Hello,

We install door access systems in offices and hospitals, and staff keep mislaying their cards. We'd like to supply a retractable badge reel, worn on a belt or pocket, complete with its proximity card. We expect to order 500,000 sets a year. They are handed out free, so this must be a cheap product.

The wearer pulls the card to the reader and lets go. It should reach at least 600 mm. At full reach the pull should be no more than 2 N, whether straight down or square out to the front. The card must then go home by itself and stay there while the wearer walks. Allow for 10,000 pulls in its life. Cards also catch on things, so with the reel pulled right out everything must survive a tug of 30 N.

The reel should be at most 40 mm across, including anything that sticks out at its edge, but not what hangs from the cord. Off the belt it should be at most 18 mm deep, including whatever holds it on. It must go on and off belts up to 4 mm thick without being threaded on. Please leave a flat area at least 25 mm across on the front for our customer's mark.

The card has to work with our installed 125 kHz readers at a distance of 30 mm, and without a battery. It needs the ISO ID-1 outline, 85.6 x 54 mm, because it also goes into our issuing trays, which take cards up to 2 mm thick. Reception must be able to swap a card by hand, without tools and without replacing the reel.

It will meet sweat, splashes and some rain, and it mustn't leave rust marks on clothing.

Regards

# The design

**What pulls on what**

There are two load cases, far apart. In daily use a light spring must lift the card home, yet the hand must not feel more than 2 N at 600 mm. In a mishap the whole chain from card to belt takes 30 N.

The card will weigh about 9 g: 7.2 cm³ of ABS is 7.5 g, the coil adds 0.9 g and a back sheet 0.6 g. With its fastenings about 12 g hangs on the cord, or 0.12 N. The spring must beat that after friction.

**Cord outside, spring inside**

A spiral spring turning a cord spool suits a flat round case. I could stack spring and cord side by side. With the same 5 mm strip, a 2 mm cord groove and 1.2 mm walls, that spool would be 9.4 mm high instead of 6.2. The reel would then be 18.8 mm deep with its clip, over the limit.

So the cord runs round the outside and the spring sits within the drum. The groove floor is 25.8 mm across. A 0.7 mm braided polyamide cord lies there in two layers of five and three turns, at mean radii of 13.25 and 13.81 mm. That gives 2π(5 x 13.25 + 3 x 13.81) = 677 mm in eight turns. The case comes out at 34 mm across and 10.5 mm thick.

The spring is 301 stainless strip in power-spring temper, 0.1 x 5 mm and 1.16 m long. At rest it is wound 12.5 turns tighter than free, 5.5 of them put in as preload. Its torque is EIθ/L = 190,000 x 0.000417 x 78.5 / 1160 = 5.4 N mm, so the drum pulls with 5.4/13.81 = 0.39 N. I assume 20% loss in hub and coils, and friction of 0.3 over about one radian of bend at the outlet, a factor of 1.35. That leaves 0.39 x 0.8/1.35 = 0.23 N to draw the card home, nearly twice its weight.

Eight turns later the torque is 8.9 N mm and the stress 6 x 8.9/(5 x 0.1²) = 1070 MPa, against a strip strength of 1700. A straight pull takes 8.9/13.25 x 1.2 x 1.35 = 1.1 N. A pull square to the front adds a quarter turn of friction and takes 1.7 N. A strip half as long, giving the same pull at rest, would reach 12.3 N mm and 1480 MPa, and need 2.4 N to the front. The long strip costs more turns of preload, and I accept that.

The spool is acetal, running dry on a 4 mm ABS post. Its flanges clear the case by 0.28 to 0.34 mm. Pushed 0.12 mm off centre by its hub play and tilted by its end play, the spool still leaves at most about 0.5 mm, so the 0.7 mm cord can't slip past. A fence inside the drum takes the spring's hook, which keeps steel away from the cord.

**A case that opens through its outlet**

The outlet lies on the seam, half in each shell. A closed hole would mean threading and knotting the cord while someone holds the preload. A split one lets me lay in a cord that already carries its stop. That stop, the bob, rests on the neck and holds the preload until the case is closed. The outlet is 1.2 mm wide with 1.5 mm radii at both ends, so I leave out a metal guard; wear there has to be tested.

Screws don't fit in the 2.1 mm wall round the spool, so the shells are welded ultrasonically. A lip centres the cover and a key turns it to the outlet. Both shells are ABS mouldings without slides. A white PVC label, 30 mm across, lies in a shallow recess and takes the mark.

**Holding on to the belt**

A moulded clip would save a piece. But an ABS tongue 1.2 mm thick and 20 mm long, held open 4 mm, sits at 3 x 1.2 x 4/(2 x 20²) = 1.8% strain all day and would creep open. I use 301 stainless strip, 0.4 x 10 mm, with a 4.5 mm throat. On a 4 mm belt it presses with an estimated 9 N, so the crown sees 9 x 21.7/0.267 = 730 MPa. The belt's edge bears in the crown, so a downward tug doesn't rely on grip. It adds 30 x 3.2/0.267 = 360 MPa, which has to be tested.

The clip's short leg slides into the back shell and catches on a pip. It levers the floor and the roof over it apart, so a rail on each side ties the two together.

**Letting the card go by hand**

A metal hook straight into the card is simple, but it loads the strip above the slot at one point: 30 x 14.4/4 = 108 N mm, or 26 MPa. A soft strap spreads the load and halves that to 13 MPa. So the card hangs in a loop of 0.5 mm PVC, 13.2 mm wide, closed by a stock press stud. Stud, strap and cap together are about 3.0 mm thick and pass the 3.2 mm slot. At the eyelet hole the strap carries 30/(8.95 x 0.5) = 6.7 MPa.

A triangle of 1.5 mm steel wire joins eyelet and bob. With 15 N on each end, its corners see 15 x 3.64/0.331 = 165 MPa. It is nickel plated after cropping, so its cut ends are covered too.

**A card without a battery**

The reader's field powers the chip through a coil of 65 x 40 mm. With 3.3 mH and 495 pF, made up of 470 in the capacitor and 25 in chip and winding, it resonates at 124.5 kHz. A laminated card of 0.8 mm would leave 0.15 mm on each side of this 0.5 mm coil. I prefer an ABS shell 1.8 mm thick, with every recess at the back under an adhesive PVC sheet. One millimetre of plastic remains in front of the coil.

**Making and assembling it**

At 500,000 a year the ABS and acetal pieces are injection moulded, those of the reel with draft. The spool needs two slides for its groove and the bob one for its cord hole. The clip comes from a progressive die and multi-slide, with inside bends of four times its thickness. Spring and link are formed from strip and wire. Strap, label and back sheet are die cut. The chip board is 0.1 mm glass-epoxy, etched and routed from a panel. Cord, coil, eyelet and snap are bought, and so are the chip and its capacitor, which aren't drawn.

The clip goes into the back shell first. The cord is knotted in the spool and wound on, the spring goes in, and the bob is tied to the cord. The spool drops on the post with the spring's tang in its slot, gets its preload, and the cord is laid in the outlet. Then come cover and label. Coil and board are soldered, tested, glued into the card and covered. The strap is threaded through the card, then eyelet and snap are set in it and it is closed. The link is closed last, through eyelet and bob.

**Against the brief**

- Reel at most 40 mm across: met, 35.5 mm over the neck.
- At most 18 mm deep: met, 15.6 mm with the clip.
- Belts to 4 mm, not threaded: met, with a 4.5 mm throat and a flared tip.
- Mark of 25 mm: met, 30 mm.
- Reach of 600 mm: met, 677 mm.
- Pull of at most 2 N: to be tested; 1.1 N straight and 1.7 N to the front, with assumed friction.
- Returns and stays home: to be tested; 0.23 N against 0.12 N.
- 10,000 pulls: to be tested, at 650 to 1070 MPa in the spring and with the cord rubbing on bare ABS.
- Tug of 30 N: missed square to the front, to be tested straight down. Card and wire have margin, at 13 MPa of about 40 in ABS and 165 of about 300 in drawn C10C. The strap's 6.7 MPa leaves out the peak at the eyelet hole's edge, so the strap, the knots, the snap, the clip with its catch and the thin plastic under the bob's cross hole decide. The clip suits only a downward tug; one square to the front levers it open. It acts at the neck's mouth, 32.5 mm below the crown, and 30 x 32.5/0.267 = 3650 MPa is far more than 301 strip bears. Before release the fixed clip must give way to one that the reel hangs from by a hinge at its top edge, so that it swings into line with the tug, and this must hold 30 N to the front. It costs a piece and some of the 2.4 mm of depth to spare. The model still has the fixed clip.
- Card outline and 2 mm thickness: met, 85.6 x 54 x 1.8 mm.
- 125 kHz at 30 mm without a battery: no battery is used; the range is to be tested, since the coil's inductance is assumed. The chip must match the readers' data format, which the buyer has still to tell us.
- Card swapped by hand: met, by opening the snap.
- Splashes and rust: to be tested. The card is sealed only by its sheet's adhesive, and the reel isn't sealed. The link can rust if closing it cracks its nickel; it must then be of stainless wire.
- Cheap: not costed; pieces, tools and assembly time have to be priced before release.

One trade-off remains: the 5.5 turns of preload take time at assembly. One hazard is open: there is no brake, so a card let go at full reach comes home fast and the bob strikes the neck. Its speed must be worked out, and a brake or a soft buffer added if the blow can hurt a hand or crack the ABS.

design.py (build123d, millimetres) builds the pieces and their assembly, and ends with product, the parts list, where each made piece names the folder of its shop programs. Its other words: bodies: what moves as one, the first standing still; joins: how the copies of a body hold; joints: a tree, each at 0 in the pose drawn; flexible: thin and springy; stops: copies that meet at the end of a range; couples: gears, screws, belts and cables; springs: their two ends; cables: drawn only; order: each copy with the way it comes from, and how far; show: about six seconds of the product at work; stands: false if it is held, hung or bolted down; mounted: what a wall, door or bench holds; set: formed after fitting; slack: loose by nature, but captive; bends: pressed aside as the other moves; in_place: wound, tied or threaded where it sits; limbs: a latch, tab or flap that bends as part of its piece; yearly: how many are made in a year; spec: the ratings, loads, sizes and flows of such a product.

FILE: design.py
"""Retractable badge reel with a snap strap and a 125 kHz clamshell proximity card."""

from math import cos, pi, radians, sin, sqrt, tan

from build123d import *


# Reel case: z runs from its back to its face, and the port points to -y
CASE_R, LABEL_D = 17, 30
CASE_H, WALL, THIN_WALL, EDGE_R, INSIDE_R, BORE_R, LABEL_T = 10.5, 1.2, 1, 1.2, 0.4, 14.9, 0.15
SEAM, CEILING = CASE_H / 2, CASE_H - WALL
DRAFT = 1  # degrees
NECK_D, NECK_END = 8.2, 18.5
LIP_R, LIP_TOP, LIP_PLAY, KEY_W = 16, CEILING - 0.3, 0.05, 5  # the lip centres the cover, and keeps the weld's melt from the spool
RIDGE_R, RIDGE_W, RIDGE_H = 16.5, 0.5, 0.3  # energy director, drawn as moulded: it melts into the cover when the seam is welded ultrasonically
PORT_D, PORT_FLARE = 1.2, 1.5
POST_D, POST_SLOT, POST_LEAD, BOSS_D = 4, 1.2, 0.3, 7
HUB_PLAY, RIM_PLAY, END_PLAY = 0.2, 0.3, 0.3  # of the spool: on the post's diameter, to the wall, and to the cover

# Spool, cord and power spring
SPOOL_H, FLANGE_T = 6.2, 1.2
SPOOL_Z = CEILING - END_PLAY - SPOOL_H
FLANGE_R, GROOVE_R, CAVITY_R = BORE_R - RIM_PLAY, 12.9, 10
DRUM_BORE, FENCE_T, CORD_HOLE = 12, 1, 1
FENCE_R, FENCE_ARCS = CAVITY_R + FENCE_T / 2, ((-80, 260), (194, 66))  # start and sweep, degrees; one gap takes the spring's hook, the other the knot
CORD_D, KNOT_D, WRAPS = 0.7, 1.6, (5, 3)  # turns in each layer
LAYER_R = (GROOVE_R + CORD_D / 2, GROOVE_R + CORD_D * 1.3)
TURNS = sum(WRAPS)
TRAVEL = sum(2 * pi * r * n for r, n in zip(LAYER_R, WRAPS))  # 677 mm
SPRING_T, SPRING_W, FIRST_COIL, INNER_TAIL, OUTER_TAIL = 0.1, SPOOL_H - FLANGE_T, 2.4, 0.8, 2
HOOK_R = (FENCE_T + SPRING_T) / 2
COILS = ((1, 1.4), (26, 0.23))  # turns and pitch at rest, 1.16 m of strip; the coils really crowd unevenly
# Turns tighter than the free strip at rest: the spool's fence holds 7 of them, and 5.5 are wound on as preload.
# At rest: 5.4 N mm and 650 MPa; the drum pulls with 0.39 N, which after friction draws the bob home with 0.23 N.
# At full travel: 8.9 N mm and 1070 MPa, of the strip's 1700; the hand pulls 1.1 N, and over 7 turns are still in hand.
WOUND = 12.5
TANG_Y = (SPRING_T - POST_SLOT) / 2
SPRING_START = (-FIRST_COIL, TANG_Y - HOOK_R - INNER_TAIL)
HOOK_AT = (-FENCE_R, TANG_Y + HOOK_R)

# Belt clip, for belts up to 4 mm thick
CLIP_T, CLIP_W, CLIP_R, CLIP_CORNER = 0.4, 10, 1.6, 2
CLIP_END, CLIP_TOP, CLIP_THROAT, CLIP_TIP = BOSS_D / 2 + 0.1, 12.2, 4.5, 7  # the end of the short leg's bed, backed by the post's boss, is its stop
CLIP_LEAN, CLIP_FLARE, CLIP_FREE = 13, 51, 7  # degrees; CLIP_FREE presses the tongue on the shell's back with 3 N
PIP_W, PIP_L, PIP_H, PIP_Y = 4, 2.2, 0.5, 5.4
NOTCH_W, NOTCH_H, NOTCH_Y = CLIP_W + 0.3, THIN_WALL + CLIP_T + 0.05, 9  # the notch's roof holds the flat of the short leg down
NOTCH_R, RAIL_T, RAIL_RAMP = 1, 0.9, (2, 8)  # a rail each side of the bed takes the clip's leverage past the notch's round corners
ROOF_Y, ROOF_TOP = NOTCH_Y + NOTCH_R + 0.2, THIN_WALL + NOTCH_H
WINDOW_W, WINDOW_L, WINDOW_R = PIP_W + 0.8, PIP_L + 0.2, 0.3

# Bob: y runs down from its top
BALL_D, BALL_AT, RIB_D, RIB_T, RIB_PITCH, WAIST_D = 7.8, 6.9, 7.4, 2, 2.1, 5.8
EYE_D, EYE_AT = 3.6, 7.4
KNOT_BORE, KNOT_SEAT = 2.2, 2

# Link: a wire triangle, from the middle of its base along x
WIRE_D, LINK_L = 1.5, 11.2
LINK_ANGLE, CORNER_R, APEX_R, LINK_GAP = 20, 1.5, 2, 2.4

# Strap: the origin is in the eyelet; the sheet's fine embossed grain is drawn smooth
STRAP_W, STRAP_CORNER, STRAP_TOP, SNAP_AT, FOLD_AT, TAB_L = 13.2, 2, 7.2, 15.1, 34.3, 12.8
STRAP_T, STRAP_GAP = 0.5, 3
FOLD_R = STRAP_GAP / 2
FOLD_Y = FOLD_R + STRAP_T - FOLD_AT

# Eyelet and ring-spring snap are stock parts, drawn as set; radii are to the middle of the metal
EYELET_D, CAP_D, BARREL_R, BRASS_T = 6.9, 9.6, 2, 0.25
REAR_BARREL_R, POST_ROLL, EYELET_ROLL, BITE = 1.75, 0.25, 0.35, 0.04  # setting swells the barrels to fill their holes, and sinks the rims BITE into the strap
STUD_D, STUD_H, STUD_BULGE = 8.5, 2, 0.15  # low enough to pass the card's slot
SOCKET_R, CURL_AT, CURL_R, MOUTH_R = 2.68, 2.9, 0.4, 2.56
RING_WIRE, RING_ARC = 0.5, 340  # free, the ring is 0.03 smaller across than it sits on the stud's neck
RING_R = BARREL_R + 1.5 * BRASS_T + RING_WIRE / 2

# Card: the origin is in its slot, on its back
CARD_W, CARD_L, CARD_CORNER, BEVEL_W = 54, 85.6, 3.2, 2.2
SLOT_W, SLOT_H, SLOT_R, SLOT_AT = 14.4, 3.2, 1.2, 5.8
CARD_Y = SLOT_AT - CARD_L / 2
CARD_T, BEVEL_H, CARD_RIM, SHEET_T, POCKET_Z = 1.8, 0.6, 0.6, 0.1, 0.8
COIL_W, COIL_L, COIL_CORNER, COIL_BAND, COIL_T, COIL_Y = 40, 65, 9, 2, 0.5, -41  # 3.3 mH: 125 kHz with 470 pF and 25 pF of chip and winding
SHEET_PLAY = 0.25  # the sheet's edges stand back from the rim and from the slot
SHEET_W, SHEET_L = (size - 2 * (CARD_RIM + SHEET_PLAY) for size in (CARD_W, CARD_L))
SHEET_SLOT = (SLOT_W + 2 * SHEET_PLAY, SLOT_H + 2 * SHEET_PLAY, SLOT_R + SHEET_PLAY)
BOARD_W, BOARD_L, BOARD_T, BOARD_R, BOARD_AT = 4.6, 6.4, 0.1, 0.5, (14, -2)  # on glass-epoxy module tape, so that the chip fits under the sheet
PAD_X, PAD_Y = 1.1, -2
LEAD_D = 0.2  # the coil's 0.06 mm leads with their glue

REEL_LEAN, BOB_TURN, LINK_DROOP, LINK_ROLL, STRAP_LEAN, CARD_LEAN = 15, -5, 19, 17, 2.2, 4.6
REEL_HEIGHT, LINK_SLACK, CARD_SLACK = 144.1, 0.2, 0.4

LOW = (Align.CENTER, Align.CENTER, Align.MIN)
SLOPE = tan(radians(DRAFT))


def neck():
    """The round neck that the bob rests on, and the port through it, which is a trumpet at both ends."""
    r, mouth = PORT_D / 2, 0.2 - BORE_R
    rim = r + PORT_FLARE
    with BuildPart() as boss:
        with BuildSketch(Plane.XY.offset(SEAM)) as section:
            Polygon((0, -LIP_R), (0, -NECK_END), (rim, -NECK_END), (NECK_D / 2, 0.1 - NECK_END), (NECK_D / 2, -LIP_R), align=None)
            fillet(section.vertices().group_by(Axis.X)[-1].sort_by(Axis.Y)[0], 0.5)
        revolve(axis=Axis((0, 0, SEAM), (0, 1, 0)))
        Cylinder(CASE_R - 0.6, CASE_H, align=LOW, mode=Mode.SUBTRACT)
    with BuildPart() as port:
        with BuildSketch(Plane.XY.offset(SEAM)):
            with BuildLine():
                Polyline((rim, mouth), (0, mouth), (0, -NECK_END - 1), (rim, -NECK_END - 1), (rim, -NECK_END))
                RadiusArc((rim, -NECK_END), (r, PORT_FLARE - NECK_END), PORT_FLARE)
                Line((r, PORT_FLARE - NECK_END), (r, mouth - PORT_FLARE))
                RadiusArc((r, mouth - PORT_FLARE), (rim, mouth), PORT_FLARE)
            make_face()
        revolve(axis=Axis((0, 0, SEAM), (0, 1, 0)))
    return boss.part, port.part


def clip_notch():
    """The recess in the shell's back that the clip slides in through."""
    with BuildPart() as notch:
        with BuildSketch():
            with Locations((0, NOTCH_Y)):
                RectangleRounded(NOTCH_W, CASE_R, NOTCH_R, align=(Align.CENTER, Align.MIN))
        extrude(amount=NOTCH_H)
    return notch.part


def make_back_shell():
    boss, port = neck()
    post_r, post_top, boss_r = POST_D / 2, CEILING - 0.1, BOSS_D / 2
    with BuildPart() as shell:
        with BuildSketch(Plane.XZ) as section:
            Polygon((0, SPOOL_Z - WALL), (boss_r - WALL, SPOOL_Z - WALL), (boss_r - 1, 0), (CASE_R - SEAM * SLOPE, 0), (CASE_R, SEAM),
                    (RIDGE_R + RIDGE_W / 2, SEAM), (RIDGE_R, SEAM + RIDGE_H), (RIDGE_R - RIDGE_W / 2, SEAM),
                    (LIP_R, SEAM), (LIP_R - 0.04, LIP_TOP), (BORE_R + 0.04, LIP_TOP), (BORE_R - 0.04, WALL), (boss_r, WALL), (boss_r - 0.05, SPOOL_Z),
                    (post_r, SPOOL_Z), (post_r - 0.08, post_top - 2 * POST_LEAD), (post_r - POST_LEAD, post_top), (0, post_top), align=None)
            fillet(section.vertices().group_by(Axis.Y)[0].sort_by(Axis.X)[-1], EDGE_R)
            fillet(section.vertices().sort_by_distance((BORE_R, WALL))[0], INSIDE_R)
        revolve(axis=Axis.Z)
        add(split(boss, Plane.XY.offset(SEAM), Keep.BOTTOM, mode=Mode.PRIVATE))
        add(port, mode=Mode.SUBTRACT)
        with BuildSketch(Plane.YZ):  # slot for the spring's tang, with a lead-in
            half, root = POST_SLOT / 2, SPOOL_Z + FLANGE_T
            Polygon((0, root), (half, root), (half + 0.05, post_top - 2 * POST_LEAD), (half + POST_LEAD, post_top), (0, post_top), align=None)
            mirror(about=Plane.YZ)
        extrude(amount=POST_D, both=True, mode=Mode.SUBTRACT)
        with Locations((0, -LIP_R, SEAM)):  # gap in lip and ridge for the cord and the cover's key
            Box(KEY_W, 4, SEAM, align=LOW, mode=Mode.SUBTRACT)
        with BuildSketch(Plane.XY.offset(THIN_WALL)):  # bed for the clip's short leg
            with Locations((0, CLIP_END - 0.05)):
                Rectangle(NOTCH_W, NOTCH_Y, align=(Align.CENTER, Align.MIN))
        extrude(amount=WALL - THIN_WALL, mode=Mode.SUBTRACT)
        with BuildSketch(Plane.XY.offset(THIN_WALL)):  # roof over the notch
            with Locations((0, ROOF_Y)):
                Rectangle(NOTCH_W + 2 * WALL, CASE_R, align=(Align.CENTER, Align.MIN))
            Circle(LIP_R, mode=Mode.INTERSECT)
        extrude(amount=NOTCH_H)
        add(clip_notch(), mode=Mode.SUBTRACT)
        with BuildSketch(Plane.YZ.offset(NOTCH_W / 2), Plane.YZ.offset(-NOTCH_W / 2 - RAIL_T)):  # rails, which rise from the floor to the roof
            Polygon((RAIL_RAMP[0], WALL), (ROOF_Y, WALL), (ROOF_Y, ROOF_TOP), (RAIL_RAMP[1], ROOF_TOP), align=None)
        extrude(amount=RAIL_T)
        with BuildSketch(Plane.YZ):  # ramped pip that catches the clip
            Polygon((PIP_Y, THIN_WALL), (PIP_Y + PIP_L, THIN_WALL), (PIP_Y + 0.5, THIN_WALL + PIP_H), (PIP_Y, THIN_WALL + PIP_H), align=None)
        extrude(amount=PIP_W / 2, both=True)
    return shell.part


def make_front_cover():
    boss, port = neck()
    recess_r, seat_r = LABEL_D / 2 + 0.2, LIP_R + LIP_PLAY
    with BuildPart() as cover:
        with BuildSketch(Plane.XZ) as section:
            Polygon((0, CASE_H - LABEL_T), (0, CEILING), (seat_r - 0.04, CEILING), (seat_r, SEAM),
                    (CASE_R, SEAM), (CASE_R - SEAM * SLOPE, CASE_H), (recess_r, CASE_H), (recess_r, CASE_H - LABEL_T), align=None)
            fillet(section.vertices().group_by(Axis.Y)[-1].sort_by(Axis.X)[-1], EDGE_R)
            fillet(section.vertices().sort_by_distance((seat_r, CEILING))[0], INSIDE_R)
        revolve(axis=Axis.Z)
        add(split(boss, Plane.XY.offset(SEAM), Keep.TOP, mode=Mode.PRIVATE))
        with BuildSketch(Plane.XY.offset(SEAM)):  # key, which is also the roof of the port
            Circle(seat_r + 0.1)
            Circle(BORE_R + 0.04, mode=Mode.SUBTRACT)
            with Locations((0, -LIP_R)):
                Rectangle(KEY_W - 0.2, 4, mode=Mode.INTERSECT)
        extrude(amount=CEILING - SEAM)
        add(port, mode=Mode.SUBTRACT)
    return cover.part


def make_label():
    with BuildPart() as label:
        Cylinder(LABEL_D / 2, LABEL_T, align=LOW)
    return label.part


def bent_line(start, heading, moves):
    """The middle line of a bent strip or wire; a move is a length, or (degrees to the left, radius)."""
    with BuildLine() as middle:
        at, ahead = Vector(start), Vector(heading)
        for move in moves:
            leg = JernArc(at, ahead, move[1], move[0]) if isinstance(move, tuple) else Line(at, at + ahead * move)
            at, ahead = leg @ 1, leg % 1
    return middle.wire()


def clip_moves():
    """From the short leg's end: over the crown, down the tongue to the shell's back, and out at the tip."""
    r, lean = CLIP_R + CLIP_T / 2, radians(CLIP_LEAN)
    web = THIN_WALL + CLIP_THROAT - 2 * CLIP_R
    tongue = (CLIP_THROAT - 2 * r * (1 - cos(lean))) / sin(lean)
    return [CLIP_TOP - CLIP_END, (-90, r), web, (-90 - CLIP_LEAN, r), tongue, (CLIP_FLARE, r), CLIP_TIP]


def make_belt_clip():
    with BuildPart() as clip:
        with BuildSketch(Plane.YZ):
            trace(bent_line((CLIP_END, THIN_WALL + CLIP_T / 2), (1, 0), clip_moves()), CLIP_T)
        extrude(amount=CLIP_W / 2, both=True)
        fillet(clip.edges().filter_by(lambda e: abs(e.length - CLIP_T) < 1e-4).filter_by_position(Axis.Y, -CASE_R, PIP_Y), CLIP_CORNER)
        with BuildSketch(Plane.XY.offset(THIN_WALL)):  # window for the pip
            with Locations((0, PIP_Y + WINDOW_L / 2)):
                RectangleRounded(WINDOW_W, WINDOW_L, WINDOW_R)
        extrude(amount=CLIP_T, mode=Mode.SUBTRACT)
    return clip.part


def make_spool():
    """An unbroken drum for the cord, and inside it a fence round the spring; the hook's tail and the knot lie between the two."""
    hub, lean = (POST_D + HUB_PLAY) / 2, 0.1
    with BuildPart() as spool:
        with BuildSketch(Plane.XZ):
            Polygon((hub, 0), (FLANGE_R, 0), (FLANGE_R, FLANGE_T - lean), (GROOVE_R, FLANGE_T), (GROOVE_R, SPOOL_H - FLANGE_T), (FLANGE_R, SPOOL_H - FLANGE_T + lean),
                    (FLANGE_R, SPOOL_H), (DRUM_BORE + 0.04, SPOOL_H), (DRUM_BORE, FLANGE_T), (hub, FLANGE_T), align=None)
        revolve(axis=Axis.Z)
        for start, sweep_angle in FENCE_ARCS:
            with BuildSketch(Plane.XY.offset(FLANGE_T)):
                SlotArc(Edge.make_circle(FENCE_R, start_angle=start, end_angle=start + sweep_angle), FENCE_T)
            extrude(amount=SPOOL_H - FLANGE_T, taper=DRAFT / 2)
        with BuildSketch(Plane.XZ):  # cord hole
            with Locations((0, SPOOL_H / 2)):
                Circle(CORD_HOLE / 2)
        extrude(amount=FLANGE_R, mode=Mode.SUBTRACT)
    return spool.part


def spring_moves():
    """From the tail behind the post: through its slot, the coils in half turns, a sweep out to the spool's fence, and the hook round its end."""
    coils, reach = [], FIRST_COIL
    for turns, pitch in COILS:
        for _ in range(2 * turns):
            coils.append((180, reach + pitch / 4))
            reach += pitch / 2
    tang = [INNER_TAIL, (-90, HOOK_R), 2 * (FIRST_COIL - HOOK_R), (90, HOOK_R)]
    return [*tang, *coils, (180, (reach - HOOK_AT[0] - HOOK_R) / 2), (-180, HOOK_R), OUTER_TAIL]


def make_power_spring():
    with BuildPart() as spring:
        with BuildSketch():
            trace(bent_line(SPRING_START, (0, 1), spring_moves()), SPRING_T)
        extrude(amount=SPRING_W)
    return spring.part


def make_cord():
    """The cord as wound on the spool, with its tail knotted inside the drum."""
    pitch = CORD_D - 0.02  # the braid flattens a little
    inner, outer = ([(r, SPOOL_H / 2 + pitch * (k - first)) for k in range(n)] for r, n, first in zip(LAYER_R, WRAPS, (2, 1.5)))
    with BuildPart() as cord:
        with BuildSketch(Plane.XZ):
            with Locations(*inner, *outer):
                Circle(CORD_D / 2)
            Polygon(inner[0], outer[0], outer[-1], inner[len(outer)], align=None)
        revolve(axis=Axis.Z)
        with Locations((0, KNOT_D / 2 - DRUM_BORE + 0.02, SPOOL_H / 2)):
            Sphere(KNOT_D / 2)
            Cylinder(CORD_D / 2 - 0.02, LAYER_R[0] + 0.1 - DRUM_BORE + KNOT_D / 2, rotation=(90, 0, 0), align=LOW)
    return cord.part


def make_knot():
    """The knot at the cord's outer end, which carries the bob."""
    with BuildPart() as knot:
        Sphere(KNOT_D / 2)
    return knot.part


def cord_bore(length=20):
    """The bob's cord hole, and the recess under it that hides the knot."""
    with BuildPart() as bore:
        with BuildSketch():
            Polygon((0, 0), (0, -length), (KNOT_BORE / 2 + (length - KNOT_SEAT) * SLOPE, -length), (KNOT_BORE / 2, -KNOT_SEAT), (CORD_HOLE / 2, -KNOT_SEAT), (CORD_HOLE / 2, 0), align=None)
        revolve(axis=Axis.Y)
    return bore.part


def make_bob():
    with BuildPart() as bob:
        with BuildSketch():
            with Locations((0, -BALL_AT)):
                Circle(BALL_D / 2)
            with Locations((0, -RIB_T / 2), (0, -RIB_T / 2 - RIB_PITCH)):
                SlotOverall(RIB_D, RIB_T)
            with Locations((0, -RIB_T / 2)):
                Rectangle(WAIST_D, BALL_AT - RIB_T, align=(Align.CENTER, Align.MAX))
            split(bisect_by=Plane.YZ)
        revolve(axis=Axis.Y)
        add(cord_bore(), mode=Mode.SUBTRACT)
        with Locations((0, -EYE_AT)):  # cross hole for the link, drafted from both sides
            for side in (0, 180):
                Cone(EYE_D / 2 - 0.2, EYE_D / 2 + 0.03, BALL_D / 2, rotation=(0, side, 0), align=LOW, mode=Mode.SUBTRACT)
    return bob.part


def link_moves():
    """From one end in the bob: out to a corner, round the apex, and back to the other end."""
    a = radians(LINK_ANGLE)
    side = (LINK_L - APEX_R * (1 - sin(a)) - CORNER_R * (1 + sin(a))) / cos(a)
    prong = side * sin(a) + (APEX_R - CORNER_R) * cos(a) - LINK_GAP / 2
    corner = (90 + LINK_ANGLE, CORNER_R)
    return [prong, corner, side, (180 - 2 * LINK_ANGLE, APEX_R), side, corner, prong]


def wire(start, heading, moves, d):
    """Round wire bent in the XY plane."""
    with BuildPart() as bent:
        with BuildSketch(Plane(start, z_dir=heading)):
            Circle(d / 2)
        sweep(path=bent_line(start, heading, moves))
    return bent.part


def make_link():
    return wire((0, -LINK_GAP / 2, 0), (0, -1, 0), link_moves(), WIRE_D)


def make_strap():
    moves = [STRAP_TOP - FOLD_Y, (-180, FOLD_R + STRAP_T / 2), TAB_L - SNAP_AT - FOLD_Y]
    with BuildPart() as strap:
        with BuildSketch(Plane.YZ):
            trace(bent_line((STRAP_TOP, 0), (-1, 0), moves), STRAP_T)
        extrude(amount=STRAP_W / 2, both=True)
        fillet(strap.edges().filter_by(Axis.Z).filter_by_position(Axis.Y, -SNAP_AT, STRAP_TOP), STRAP_CORNER)
        for y, z, r in ((0, 0, BARREL_R), (-SNAP_AT, 0, REAR_BARREL_R), (-SNAP_AT, STRAP_T + STRAP_GAP, BARREL_R)):
            with Locations((0, y, z)):
                Cylinder(r + BRASS_T / 2, STRAP_T, mode=Mode.SUBTRACT)
    return strap.part


def drawn(*corners):
    """A round piece of brass strip, from the corners (r, z, bend radius) of its middle line."""
    with BuildPart() as piece:
        with BuildSketch(Plane.XZ):
            with BuildLine():
                FilletPolyline([c[:2] for c in corners], radius=[c[2] for c in corners[1:-1]])
            trace(line_width=BRASS_T)
        revolve(axis=Axis.Z)
    return piece.part


def rolled_end(r, z, roll):
    """A barrel's end, rolled outward onto the face at z."""
    return [(r, z - 1.4 * roll, roll), (r + 1.7 * roll, z - 1.4 * roll, roll), (r + 2.4 * roll, z - 0.065)]


def make_eyelet():
    r = EYELET_D / 2 - BRASS_T / 2
    return drawn((r, 0.03 - BITE), (r - 0.15, 0.65, 0.6), (BARREL_R, 0.65, 0.6), *rolled_end(BARREL_R, BITE - STRAP_T, EYELET_ROLL))


def cap_flange(barrel_r):
    """A post's head: a round bead at the rim, a flat that bears on the strap, and a ring round the hollow."""
    r, z = CAP_D / 2 - BRASS_T / 2, BRASS_T / 2
    return [(r, 0.07 - BITE), (r - 0.25, 0.4, 0.4), (r - 0.85, 0.4, 0.4), (r - 1.2, z, 0.3), (2.95, z, 0.3), (2.6, 0.35, 0.4), (barrel_r, 0.35, 0.4)]


def knob(inset, z):
    """The stud's bulged head above the face at z, or the post's tip that lies inset inside it."""
    neck_r, top, rise = BARREL_R + BRASS_T - inset, z - STUD_H + BRASS_T / 2 + inset, inset * 0.18
    return [(neck_r, z - 0.85 - rise, 0.4 + inset), (neck_r + STUD_BULGE, z - 1.25 - rise, 0.45 - inset), (neck_r + STUD_BULGE, top, 0.5 - inset)]

def post_floor(z):
    """The closed end of the stud's post, with the ring that the setting punch leaves."""
    return [(1.5, z, 0.25), (1.15, z + 0.3, 0.3), (0.75, z + 0.3, 0.3), (0.35, z, 0.25), (0, z)]


def make_stud_post():
    tip = knob(BRASS_T, -STRAP_T)
    return drawn(*cap_flange(BARREL_R), *tip, *post_floor(tip[-1][1]))

def make_stud():
    head = knob(0, 0)
    return drawn((STUD_D / 2, -BRASS_T / 2), (BARREL_R + BRASS_T, -BRASS_T / 2, 0.25), *head, (0, head[-1][1]))


def make_socket_post():
    return drawn(*cap_flange(REAR_BARREL_R), *rolled_end(REAR_BARREL_R, -STRAP_T - BRASS_T, POST_ROLL))


def make_socket():
    """A cup with a flat shelf under the split ring, and a rim that is curled in over it."""
    z, lip, rim = BRASS_T / 2, STRAP_GAP - 1.5 * BRASS_T, CURL_AT + CURL_R
    shelf = lip - 2 * CURL_R
    with BuildPart() as socket:
        add(drawn((REAR_BARREL_R + z, z), (SOCKET_R, z, 0.3), (SOCKET_R, shelf, 0.15), (rim, shelf, CURL_R - 0.01), (rim, lip, CURL_R - 0.01), (MOUTH_R, lip)))
        with BuildSketch(Plane.XZ):  # the shelf's edge is coined square, so that the ring spreads on a flat
            with Locations((SOCKET_R - z, shelf + z)):
                Rectangle(0.3, BRASS_T, align=(Align.MIN, Align.MAX))
                Rectangle(BRASS_T, 0.3, align=(Align.MIN, Align.MAX))
        revolve(axis=Axis.Z)
    return socket.part


def make_split_ring():
    return wire((RING_R, 0, 0), (0, 1, 0), [(RING_ARC, RING_R)], RING_WIRE)


def make_card_shell():
    with BuildPart() as shell:
        with BuildSketch():
            with Locations((0, CARD_Y)):
                RectangleRounded(CARD_W, CARD_L, CARD_CORNER)
        extrude(amount=CARD_T)
        face = shell.faces().sort_by(Axis.Z)[-1]
        chamfer(face.edges(), BEVEL_W, BEVEL_H, reference=face)
        with BuildSketch():
            RectangleRounded(SLOT_W, SLOT_H, SLOT_R)
        extrude(amount=CARD_T, mode=Mode.SUBTRACT)
        with BuildSketch():  # recess for the cover sheet
            with Locations((0, CARD_Y)):
                RectangleRounded(CARD_W - 2 * CARD_RIM, CARD_L - 2 * CARD_RIM, CARD_CORNER - CARD_RIM)
        extrude(amount=SHEET_T, mode=Mode.SUBTRACT)
        with BuildSketch():  # coil channel, board pocket, and the way for the leads between them
            with Locations((0, COIL_Y)):
                RectangleRounded(COIL_W + 1, COIL_L + 1, COIL_CORNER + 0.5)
                RectangleRounded(COIL_W - 2 * COIL_BAND - 1, COIL_L - 2 * COIL_BAND - 1, COIL_CORNER - COIL_BAND - 0.5, mode=Mode.SUBTRACT)
            with Locations(BOARD_AT):
                Rectangle(2 * PAD_X + 1, BOARD_AT[1] - COIL_Y - COIL_L / 2 + 1.5, align=(Align.CENTER, Align.MAX))
                RectangleRounded(BOARD_W + 0.4, BOARD_L + 0.4, BOARD_R)
        extrude(amount=POCKET_Z, mode=Mode.SUBTRACT)
    return shell.part


def make_cover_sheet():
    with BuildPart() as sheet:
        with BuildSketch():
            with Locations((0, CARD_Y)):
                RectangleRounded(SHEET_W, SHEET_L, CARD_CORNER - CARD_RIM)
            RectangleRounded(*SHEET_SLOT, mode=Mode.SUBTRACT)
        extrude(amount=SHEET_T)
    return sheet.part


def make_antenna_coil():
    with BuildPart() as coil:
        with BuildSketch(Plane.XY.offset(POCKET_Z)):
            with Locations((0, COIL_Y)):
                RectangleRounded(COIL_W, COIL_L, COIL_CORNER)
                RectangleRounded(COIL_W - 2 * COIL_BAND, COIL_L - 2 * COIL_BAND, COIL_CORNER - COIL_BAND, mode=Mode.SUBTRACT)
        extrude(amount=-COIL_T)
        with BuildSketch(Plane.XZ.offset(-BOARD_AT[1] - PAD_Y)):  # both leads, from the board's pads
            with Locations([(BOARD_AT[0] + x, POCKET_Z - BOARD_T - LEAD_D / 2) for x in (-PAD_X, PAD_X)]):
                Circle(LEAD_D / 2)
        extrude(amount=BOARD_AT[1] + PAD_Y - COIL_Y - COIL_L / 2 + COIL_BAND)
    return coil.part


def make_chip_board():
    with BuildPart() as board:
        with BuildSketch():
            RectangleRounded(BOARD_W, BOARD_L, BOARD_R)
        extrude(amount=BOARD_T)
    return board.part


# Where each link of the chain hangs; in FRONT, x is right, y up and z toward the wearer's front
FRONT = Pos(0, 0, REEL_HEIGHT) * Rot(90, 0, 0)
REEL = FRONT * Rot(0, 0, REEL_LEAN) * Pos(0, 0, -SEAM)
SPOOL = REEL * Pos(0, 0, SPOOL_Z)
BOB = REEL * Pos(0, -NECK_END, SEAM) * Rot(0, BOB_TURN, 0)
EYE = FRONT * Rot(0, 0, REEL_LEAN) * Pos(0, -NECK_END - EYE_AT) * Rot(0, 0, -REEL_LEAN - LINK_DROOP)
LINK = EYE * Rot(-90 + LINK_ROLL, 0, 0)
STRAP = EYE * Pos(LINK_L + LINK_SLACK, 0) * Rot(0, 0, LINK_DROOP + STRAP_LEAN)
REAR_LEG = STRAP * Pos(0, -SNAP_AT, STRAP_T / 2)
FRONT_LEG = REAR_LEG * Pos(0, 0, STRAP_GAP)
LOOP = STRAP * Pos(0, FOLD_Y, STRAP_T / 2 + FOLD_R)
CARD = LOOP * Pos(0, CARD_SLACK - FOLD_R - STRAP_T) * Rot(0, 0, CARD_LEAN - STRAP_LEAN) * Pos(0, 0, -CARD_T / 2)


def point(frame, x=0, y=0, z=0):
    return list((frame * Pos(x, y, z)).position)


def way(frame, x=0, y=0, z=0):
    return list((frame * Pos(x, y, z)).position - frame.position)


if __name__ == "__main__":
    assembly = Compound(children=[
        REEL * make_back_shell(),  # Back shell-1
        REEL * make_front_cover(),  # Front cover-1
        REEL * Pos(0, 0, CASE_H - LABEL_T) * make_label(),  # Label-1
        REEL * make_belt_clip(),  # Belt clip-1
        SPOOL * make_spool(),  # Spool-1
        SPOOL * Pos(0, 0, FLANGE_T) * make_power_spring(),  # Power spring-1
        SPOOL * make_cord(),  # Cord-1
        BOB * make_bob(),  # Bob-1
        BOB * Pos(0, -KNOT_SEAT - sqrt(KNOT_D**2 - CORD_HOLE**2) / 2) * make_knot(),  # Cord knot-1
        LINK * make_link(),  # Link-1
        STRAP * make_strap(),  # Strap-1
        STRAP * Pos(0, 0, STRAP_T / 2) * make_eyelet(),  # Eyelet-1
        REAR_LEG * make_socket(),  # Socket-1
        REAR_LEG * Pos(0, 0, -STRAP_T) * Rot(180, 0, 0) * make_socket_post(),  # Socket post-1
        FRONT_LEG * Pos(0, 0, -2 * BRASS_T - RING_WIRE / 2) * make_split_ring(),  # Split ring-1
        FRONT_LEG * make_stud(),  # Stud-1
        FRONT_LEG * Pos(0, 0, STRAP_T) * make_stud_post(),  # Stud post-1
        CARD * make_card_shell(),  # Card shell-1
        CARD * make_antenna_coil(),  # Antenna coil-1
        CARD * Pos(*BOARD_AT, POCKET_Z) * Rot(0, 180, 0) * make_chip_board(),  # Chip board-1
        CARD * make_cover_sheet(),  # Cover sheet-1
    ])

TO_FRONT, TO_BACK = [0, -1, 0], [0, 1, 0]
SNAP, PLATED = "ring-spring press stud 9.6 mm", {"material": "brass C260", "finish": "nickel"}
CASE_FINISH = "#dcdcdc translucent plastic"
product = {
    "name": "Retractable badge reel with snap strap and proximity card",
    "yearly": 500000,
    "pieces": {
        "Back shell": {"folder": "back_shell", "material": "ABS", "finish": CASE_FINISH},
        "Front cover": {"folder": "front_cover", "material": "ABS", "finish": CASE_FINISH},
        "Label": {"folder": "label", "material": "PVC", "finish": "white plastic"},
        "Belt clip": {"folder": "belt_clip", "material": "stainless spring steel 301", "finish": "stainless steel", "flexible": True},
        "Spool": {"folder": "spool", "material": "acetal (POM)", "finish": "white plastic"},
        "Power spring": {"folder": "power_spring", "material": "stainless spring steel 301", "finish": "stainless steel", "flexible": True},
        "Cord": {"bought": "braided polyamide cord 0.7 mm", "material": "PA6", "finish": "grey plastic", "grams": 0.3},
        # The knot is the outer end of the same cord, and no piece of its own
        "Cord knot": {"bought": "braided polyamide cord 0.7 mm, its outer knot", "material": "PA6", "finish": "grey plastic"},
        "Bob": {"folder": "bob", "material": "ABS", "finish": CASE_FINISH},
        "Link": {"folder": "link", "material": "cold-heading steel C10C", "finish": "nickel"},
        "Strap": {"folder": "strap", "material": "PVC", "finish": "#cccccc translucent plastic", "flexible": True},  # the soft, plasticised grade
        "Eyelet": {"bought": "eyelet 3.75 x 6.9 mm", **PLATED, "set": True},
        "Socket": {"bought": f"{SNAP}, socket with its ring", **PLATED},
        "Split ring": {"bought": f"{SNAP}, socket with its ring", "material": "stainless spring steel 301", "finish": "stainless steel", "flexible": True},
        "Socket post": {"bought": f"{SNAP}, open post", **PLATED, "set": True},
        "Stud": {"bought": f"{SNAP}, stud", **PLATED},
        "Stud post": {"bought": f"{SNAP}, closed post", **PLATED, "set": True},
        "Card shell": {"folder": "card_shell", "material": "ABS", "finish": "#dedede plastic"},
        "Antenna coil": {"bought": "self-bonded air coil 65 x 40, 3.3 mH, 125 kHz", "material": "copper", "finish": "copper", "grams": 0.9},
        "Chip board": {"folder": "chip_board", "material": "FR4", "finish": "green plastic"},
        "Cover sheet": {"folder": "cover_sheet", "material": "PVC", "finish": "white plastic"},
    },
    "bodies": {
        "case": ["Back shell-1", "Front cover-1", "Label-1", "Belt clip-1", "Power spring-1"],  # the spring's outer end turns with the spool
        "spool": ["Spool-1", "Cord-1"],
        "bob": ["Bob-1", "Cord knot-1"],
        "link": ["Link-1"],
        "strap": ["Strap-1", "Eyelet-1", "Socket-1", "Socket post-1", "Split ring-1", "Stud-1", "Stud post-1"],
        "card": ["Card shell-1", "Antenna coil-1", "Chip board-1", "Cover sheet-1"],
    },
    "joins": [
        ["Front cover-1", "Back shell-1", "weld"], ["Belt clip-1", "Back shell-1", "snap"], ["Label-1", "Front cover-1", "glue"],
        ["Cord-1", "Spool-1", "linked"],
        ["Eyelet-1", "Strap-1", "stake"], ["Socket post-1", "Socket-1", "stake"], ["Stud post-1", "Stud-1", "stake"], ["Stud-1", "Split ring-1", "snap"],
        ["Antenna coil-1", "Card shell-1", "glue"], ["Chip board-1", "Card shell-1", "glue"], ["Antenna coil-1", "Chip board-1", "solder"], ["Cover sheet-1", "Card shell-1", "glue"],
    ],
    "joints": [
        {"name": "spool", "type": "hinge", "on": "case", "moves": "spool", "at": point(SPOOL), "axis": TO_FRONT, "range": [0, 360 * TURNS]},
        # The bob can also swing and spin on its cord, which is pulled out in any direction
        {"name": "cord", "type": "cord", "on": "case", "moves": "bob", "at": point(BOB), "axis": [0, 0, -1], "range": [0, TRAVEL]},
        {"name": "link", "type": "hinge", "on": "bob", "moves": "link", "at": point(EYE), "axis": TO_FRONT, "slack": True},
        {"name": "strap", "type": "ball", "on": "link", "moves": "strap", "at": point(STRAP), "axis": TO_FRONT, "slack": True},
        {"name": "card", "type": "ball", "on": "strap", "moves": "card", "at": point(CARD, z=CARD_T / 2), "axis": way(STRAP, y=1), "slack": True},
    ],
    # The soft strap unrolls along its whole fold when the snap is opened
    "limbs": [{"name": "tab", "of": "Strap-1", "box": [[-STRAP_W, FOLD_Y, FOLD_R], [STRAP_W, 0, 2 * STRAP_GAP]], "at": point(LOOP, z=FOLD_R + STRAP_T / 2), "axis": way(STRAP, x=1),
               "range": [0, 180], "with": ["Stud-1", "Stud post-1"]}],
    "bends": [["Split ring-1", "Stud-1"]],
    "stops": [{"joint": "cord", "at": 0, "between": ["Bob-1", "Back shell-1"]}],  # the bob meets both halves of the neck; at full travel the knot in the spool is the stop
    # The hand pulls the cord out and the spool follows; the spool drives only on the way back. The ratio is the mean of both layers
    "couples": [{"follows": "cord", "drive": "spool", "ratio": TRAVEL / (360 * TURNS), "drum": "Spool-1"}],
    "springs": [{"copy": "Power spring-1", "from": ["case", point(SPOOL, *SPRING_START, SPOOL_H / 2)], "to": ["spool", point(SPOOL, *HOOK_AT, SPOOL_H / 2)]}],
    "cables": [{"d": CORD_D, "finish": "grey plastic", "through": [
        ["case", point(REEL * Rot(0, 0, -30), 0, -LAYER_R[1], SEAM), way(REEL * Rot(0, 0, -30), x=1)],
        ["case", point(REEL, 0, PORT_FLARE - NECK_END, SEAM), way(REEL, y=-1)],
        ["case", point(BOB), way(REEL, y=-1)],
        ["bob", point(BOB, y=-KNOT_SEAT), way(REEL, y=-1)]]}],
    "order": [
        {"put": ["Back shell-1"]},
        {"put": ["Belt clip-1"], "from": way(REEL, y=1), "travel": 35},
        {"group": "spool", "steps": [
            {"put": ["Spool-1"]},
            {"put": ["Cord-1"], "in_place": "wound"},
            {"put": ["Power spring-1"], "from": TO_FRONT, "travel": 10}]},
        {"group": "bob", "steps": [  # tied on while the cord is still slack
            {"put": ["Bob-1"]},
            {"put": ["Cord knot-1"], "in_place": "tied"}]},
        {"put": ["@spool"], "from": TO_FRONT, "travel": 12},
        # The spool is given its preload and the cord is laid in the open port; the bob rests on the neck and holds it while the cover is welded on
        {"put": ["@bob"], "from": TO_FRONT, "travel": 10},
        {"put": ["Front cover-1"], "from": TO_FRONT, "travel": 10},
        {"put": ["Label-1"], "from": TO_FRONT, "travel": 5},
        {"group": "badge", "steps": [
            {"put": ["Card shell-1"]},
            {"group": "inlay", "steps": [  # soldered and tested away from the shell
                {"put": ["Chip board-1"]},
                {"put": ["Antenna coil-1"], "from": TO_BACK, "travel": 5}]},
            {"put": ["@inlay"], "from": TO_BACK, "travel": 5},
            {"put": ["Cover sheet-1"], "from": TO_BACK, "travel": 5},
            {"put": ["Strap-1"], "in_place": "threaded"},
            {"put": ["Eyelet-1"], "from": TO_FRONT, "travel": 10},
            {"put": ["Socket-1", "Split ring-1"], "from": way(STRAP, x=1), "travel": 15},
            {"put": ["Socket post-1"], "from": TO_BACK, "travel": 6},
            {"put": ["Stud-1"], "path": [[0, -STUD_H, 0], way(STRAP, x=15)]},  # with the strap's tab lifted
            {"put": ["Stud post-1"], "from": TO_FRONT, "travel": 6}]},
        {"put": ["@badge"], "from": [1, 0, 0], "travel": 30},
        {"put": ["Link-1"], "in_place": "opened"},
    ],
    "show": [{"move": {"spool": 180 * TURNS, "link": LINK_DROOP - 90, "strap.turn": 90 - LINK_DROOP}, "seconds": 2.5}, {"move": {"spool": 0}, "seconds": 1.5},
             {"move": {"tab": 60}, "seconds": 1}, {"move": {"tab": 0}, "seconds": 1}],
    "spec": {"work": [{"drive": "spool", "by": "spring", "out": "cord", "travel": round(TRAVEL), "newtons": 0.2}],
             "loads": [{"on": "Card shell-1", "newtons": 30, "way": [0, 0, -1]}]},  # a hand's tug with the cord right out
    "stands": False,
    "mounted": ["Belt clip-1"],
}
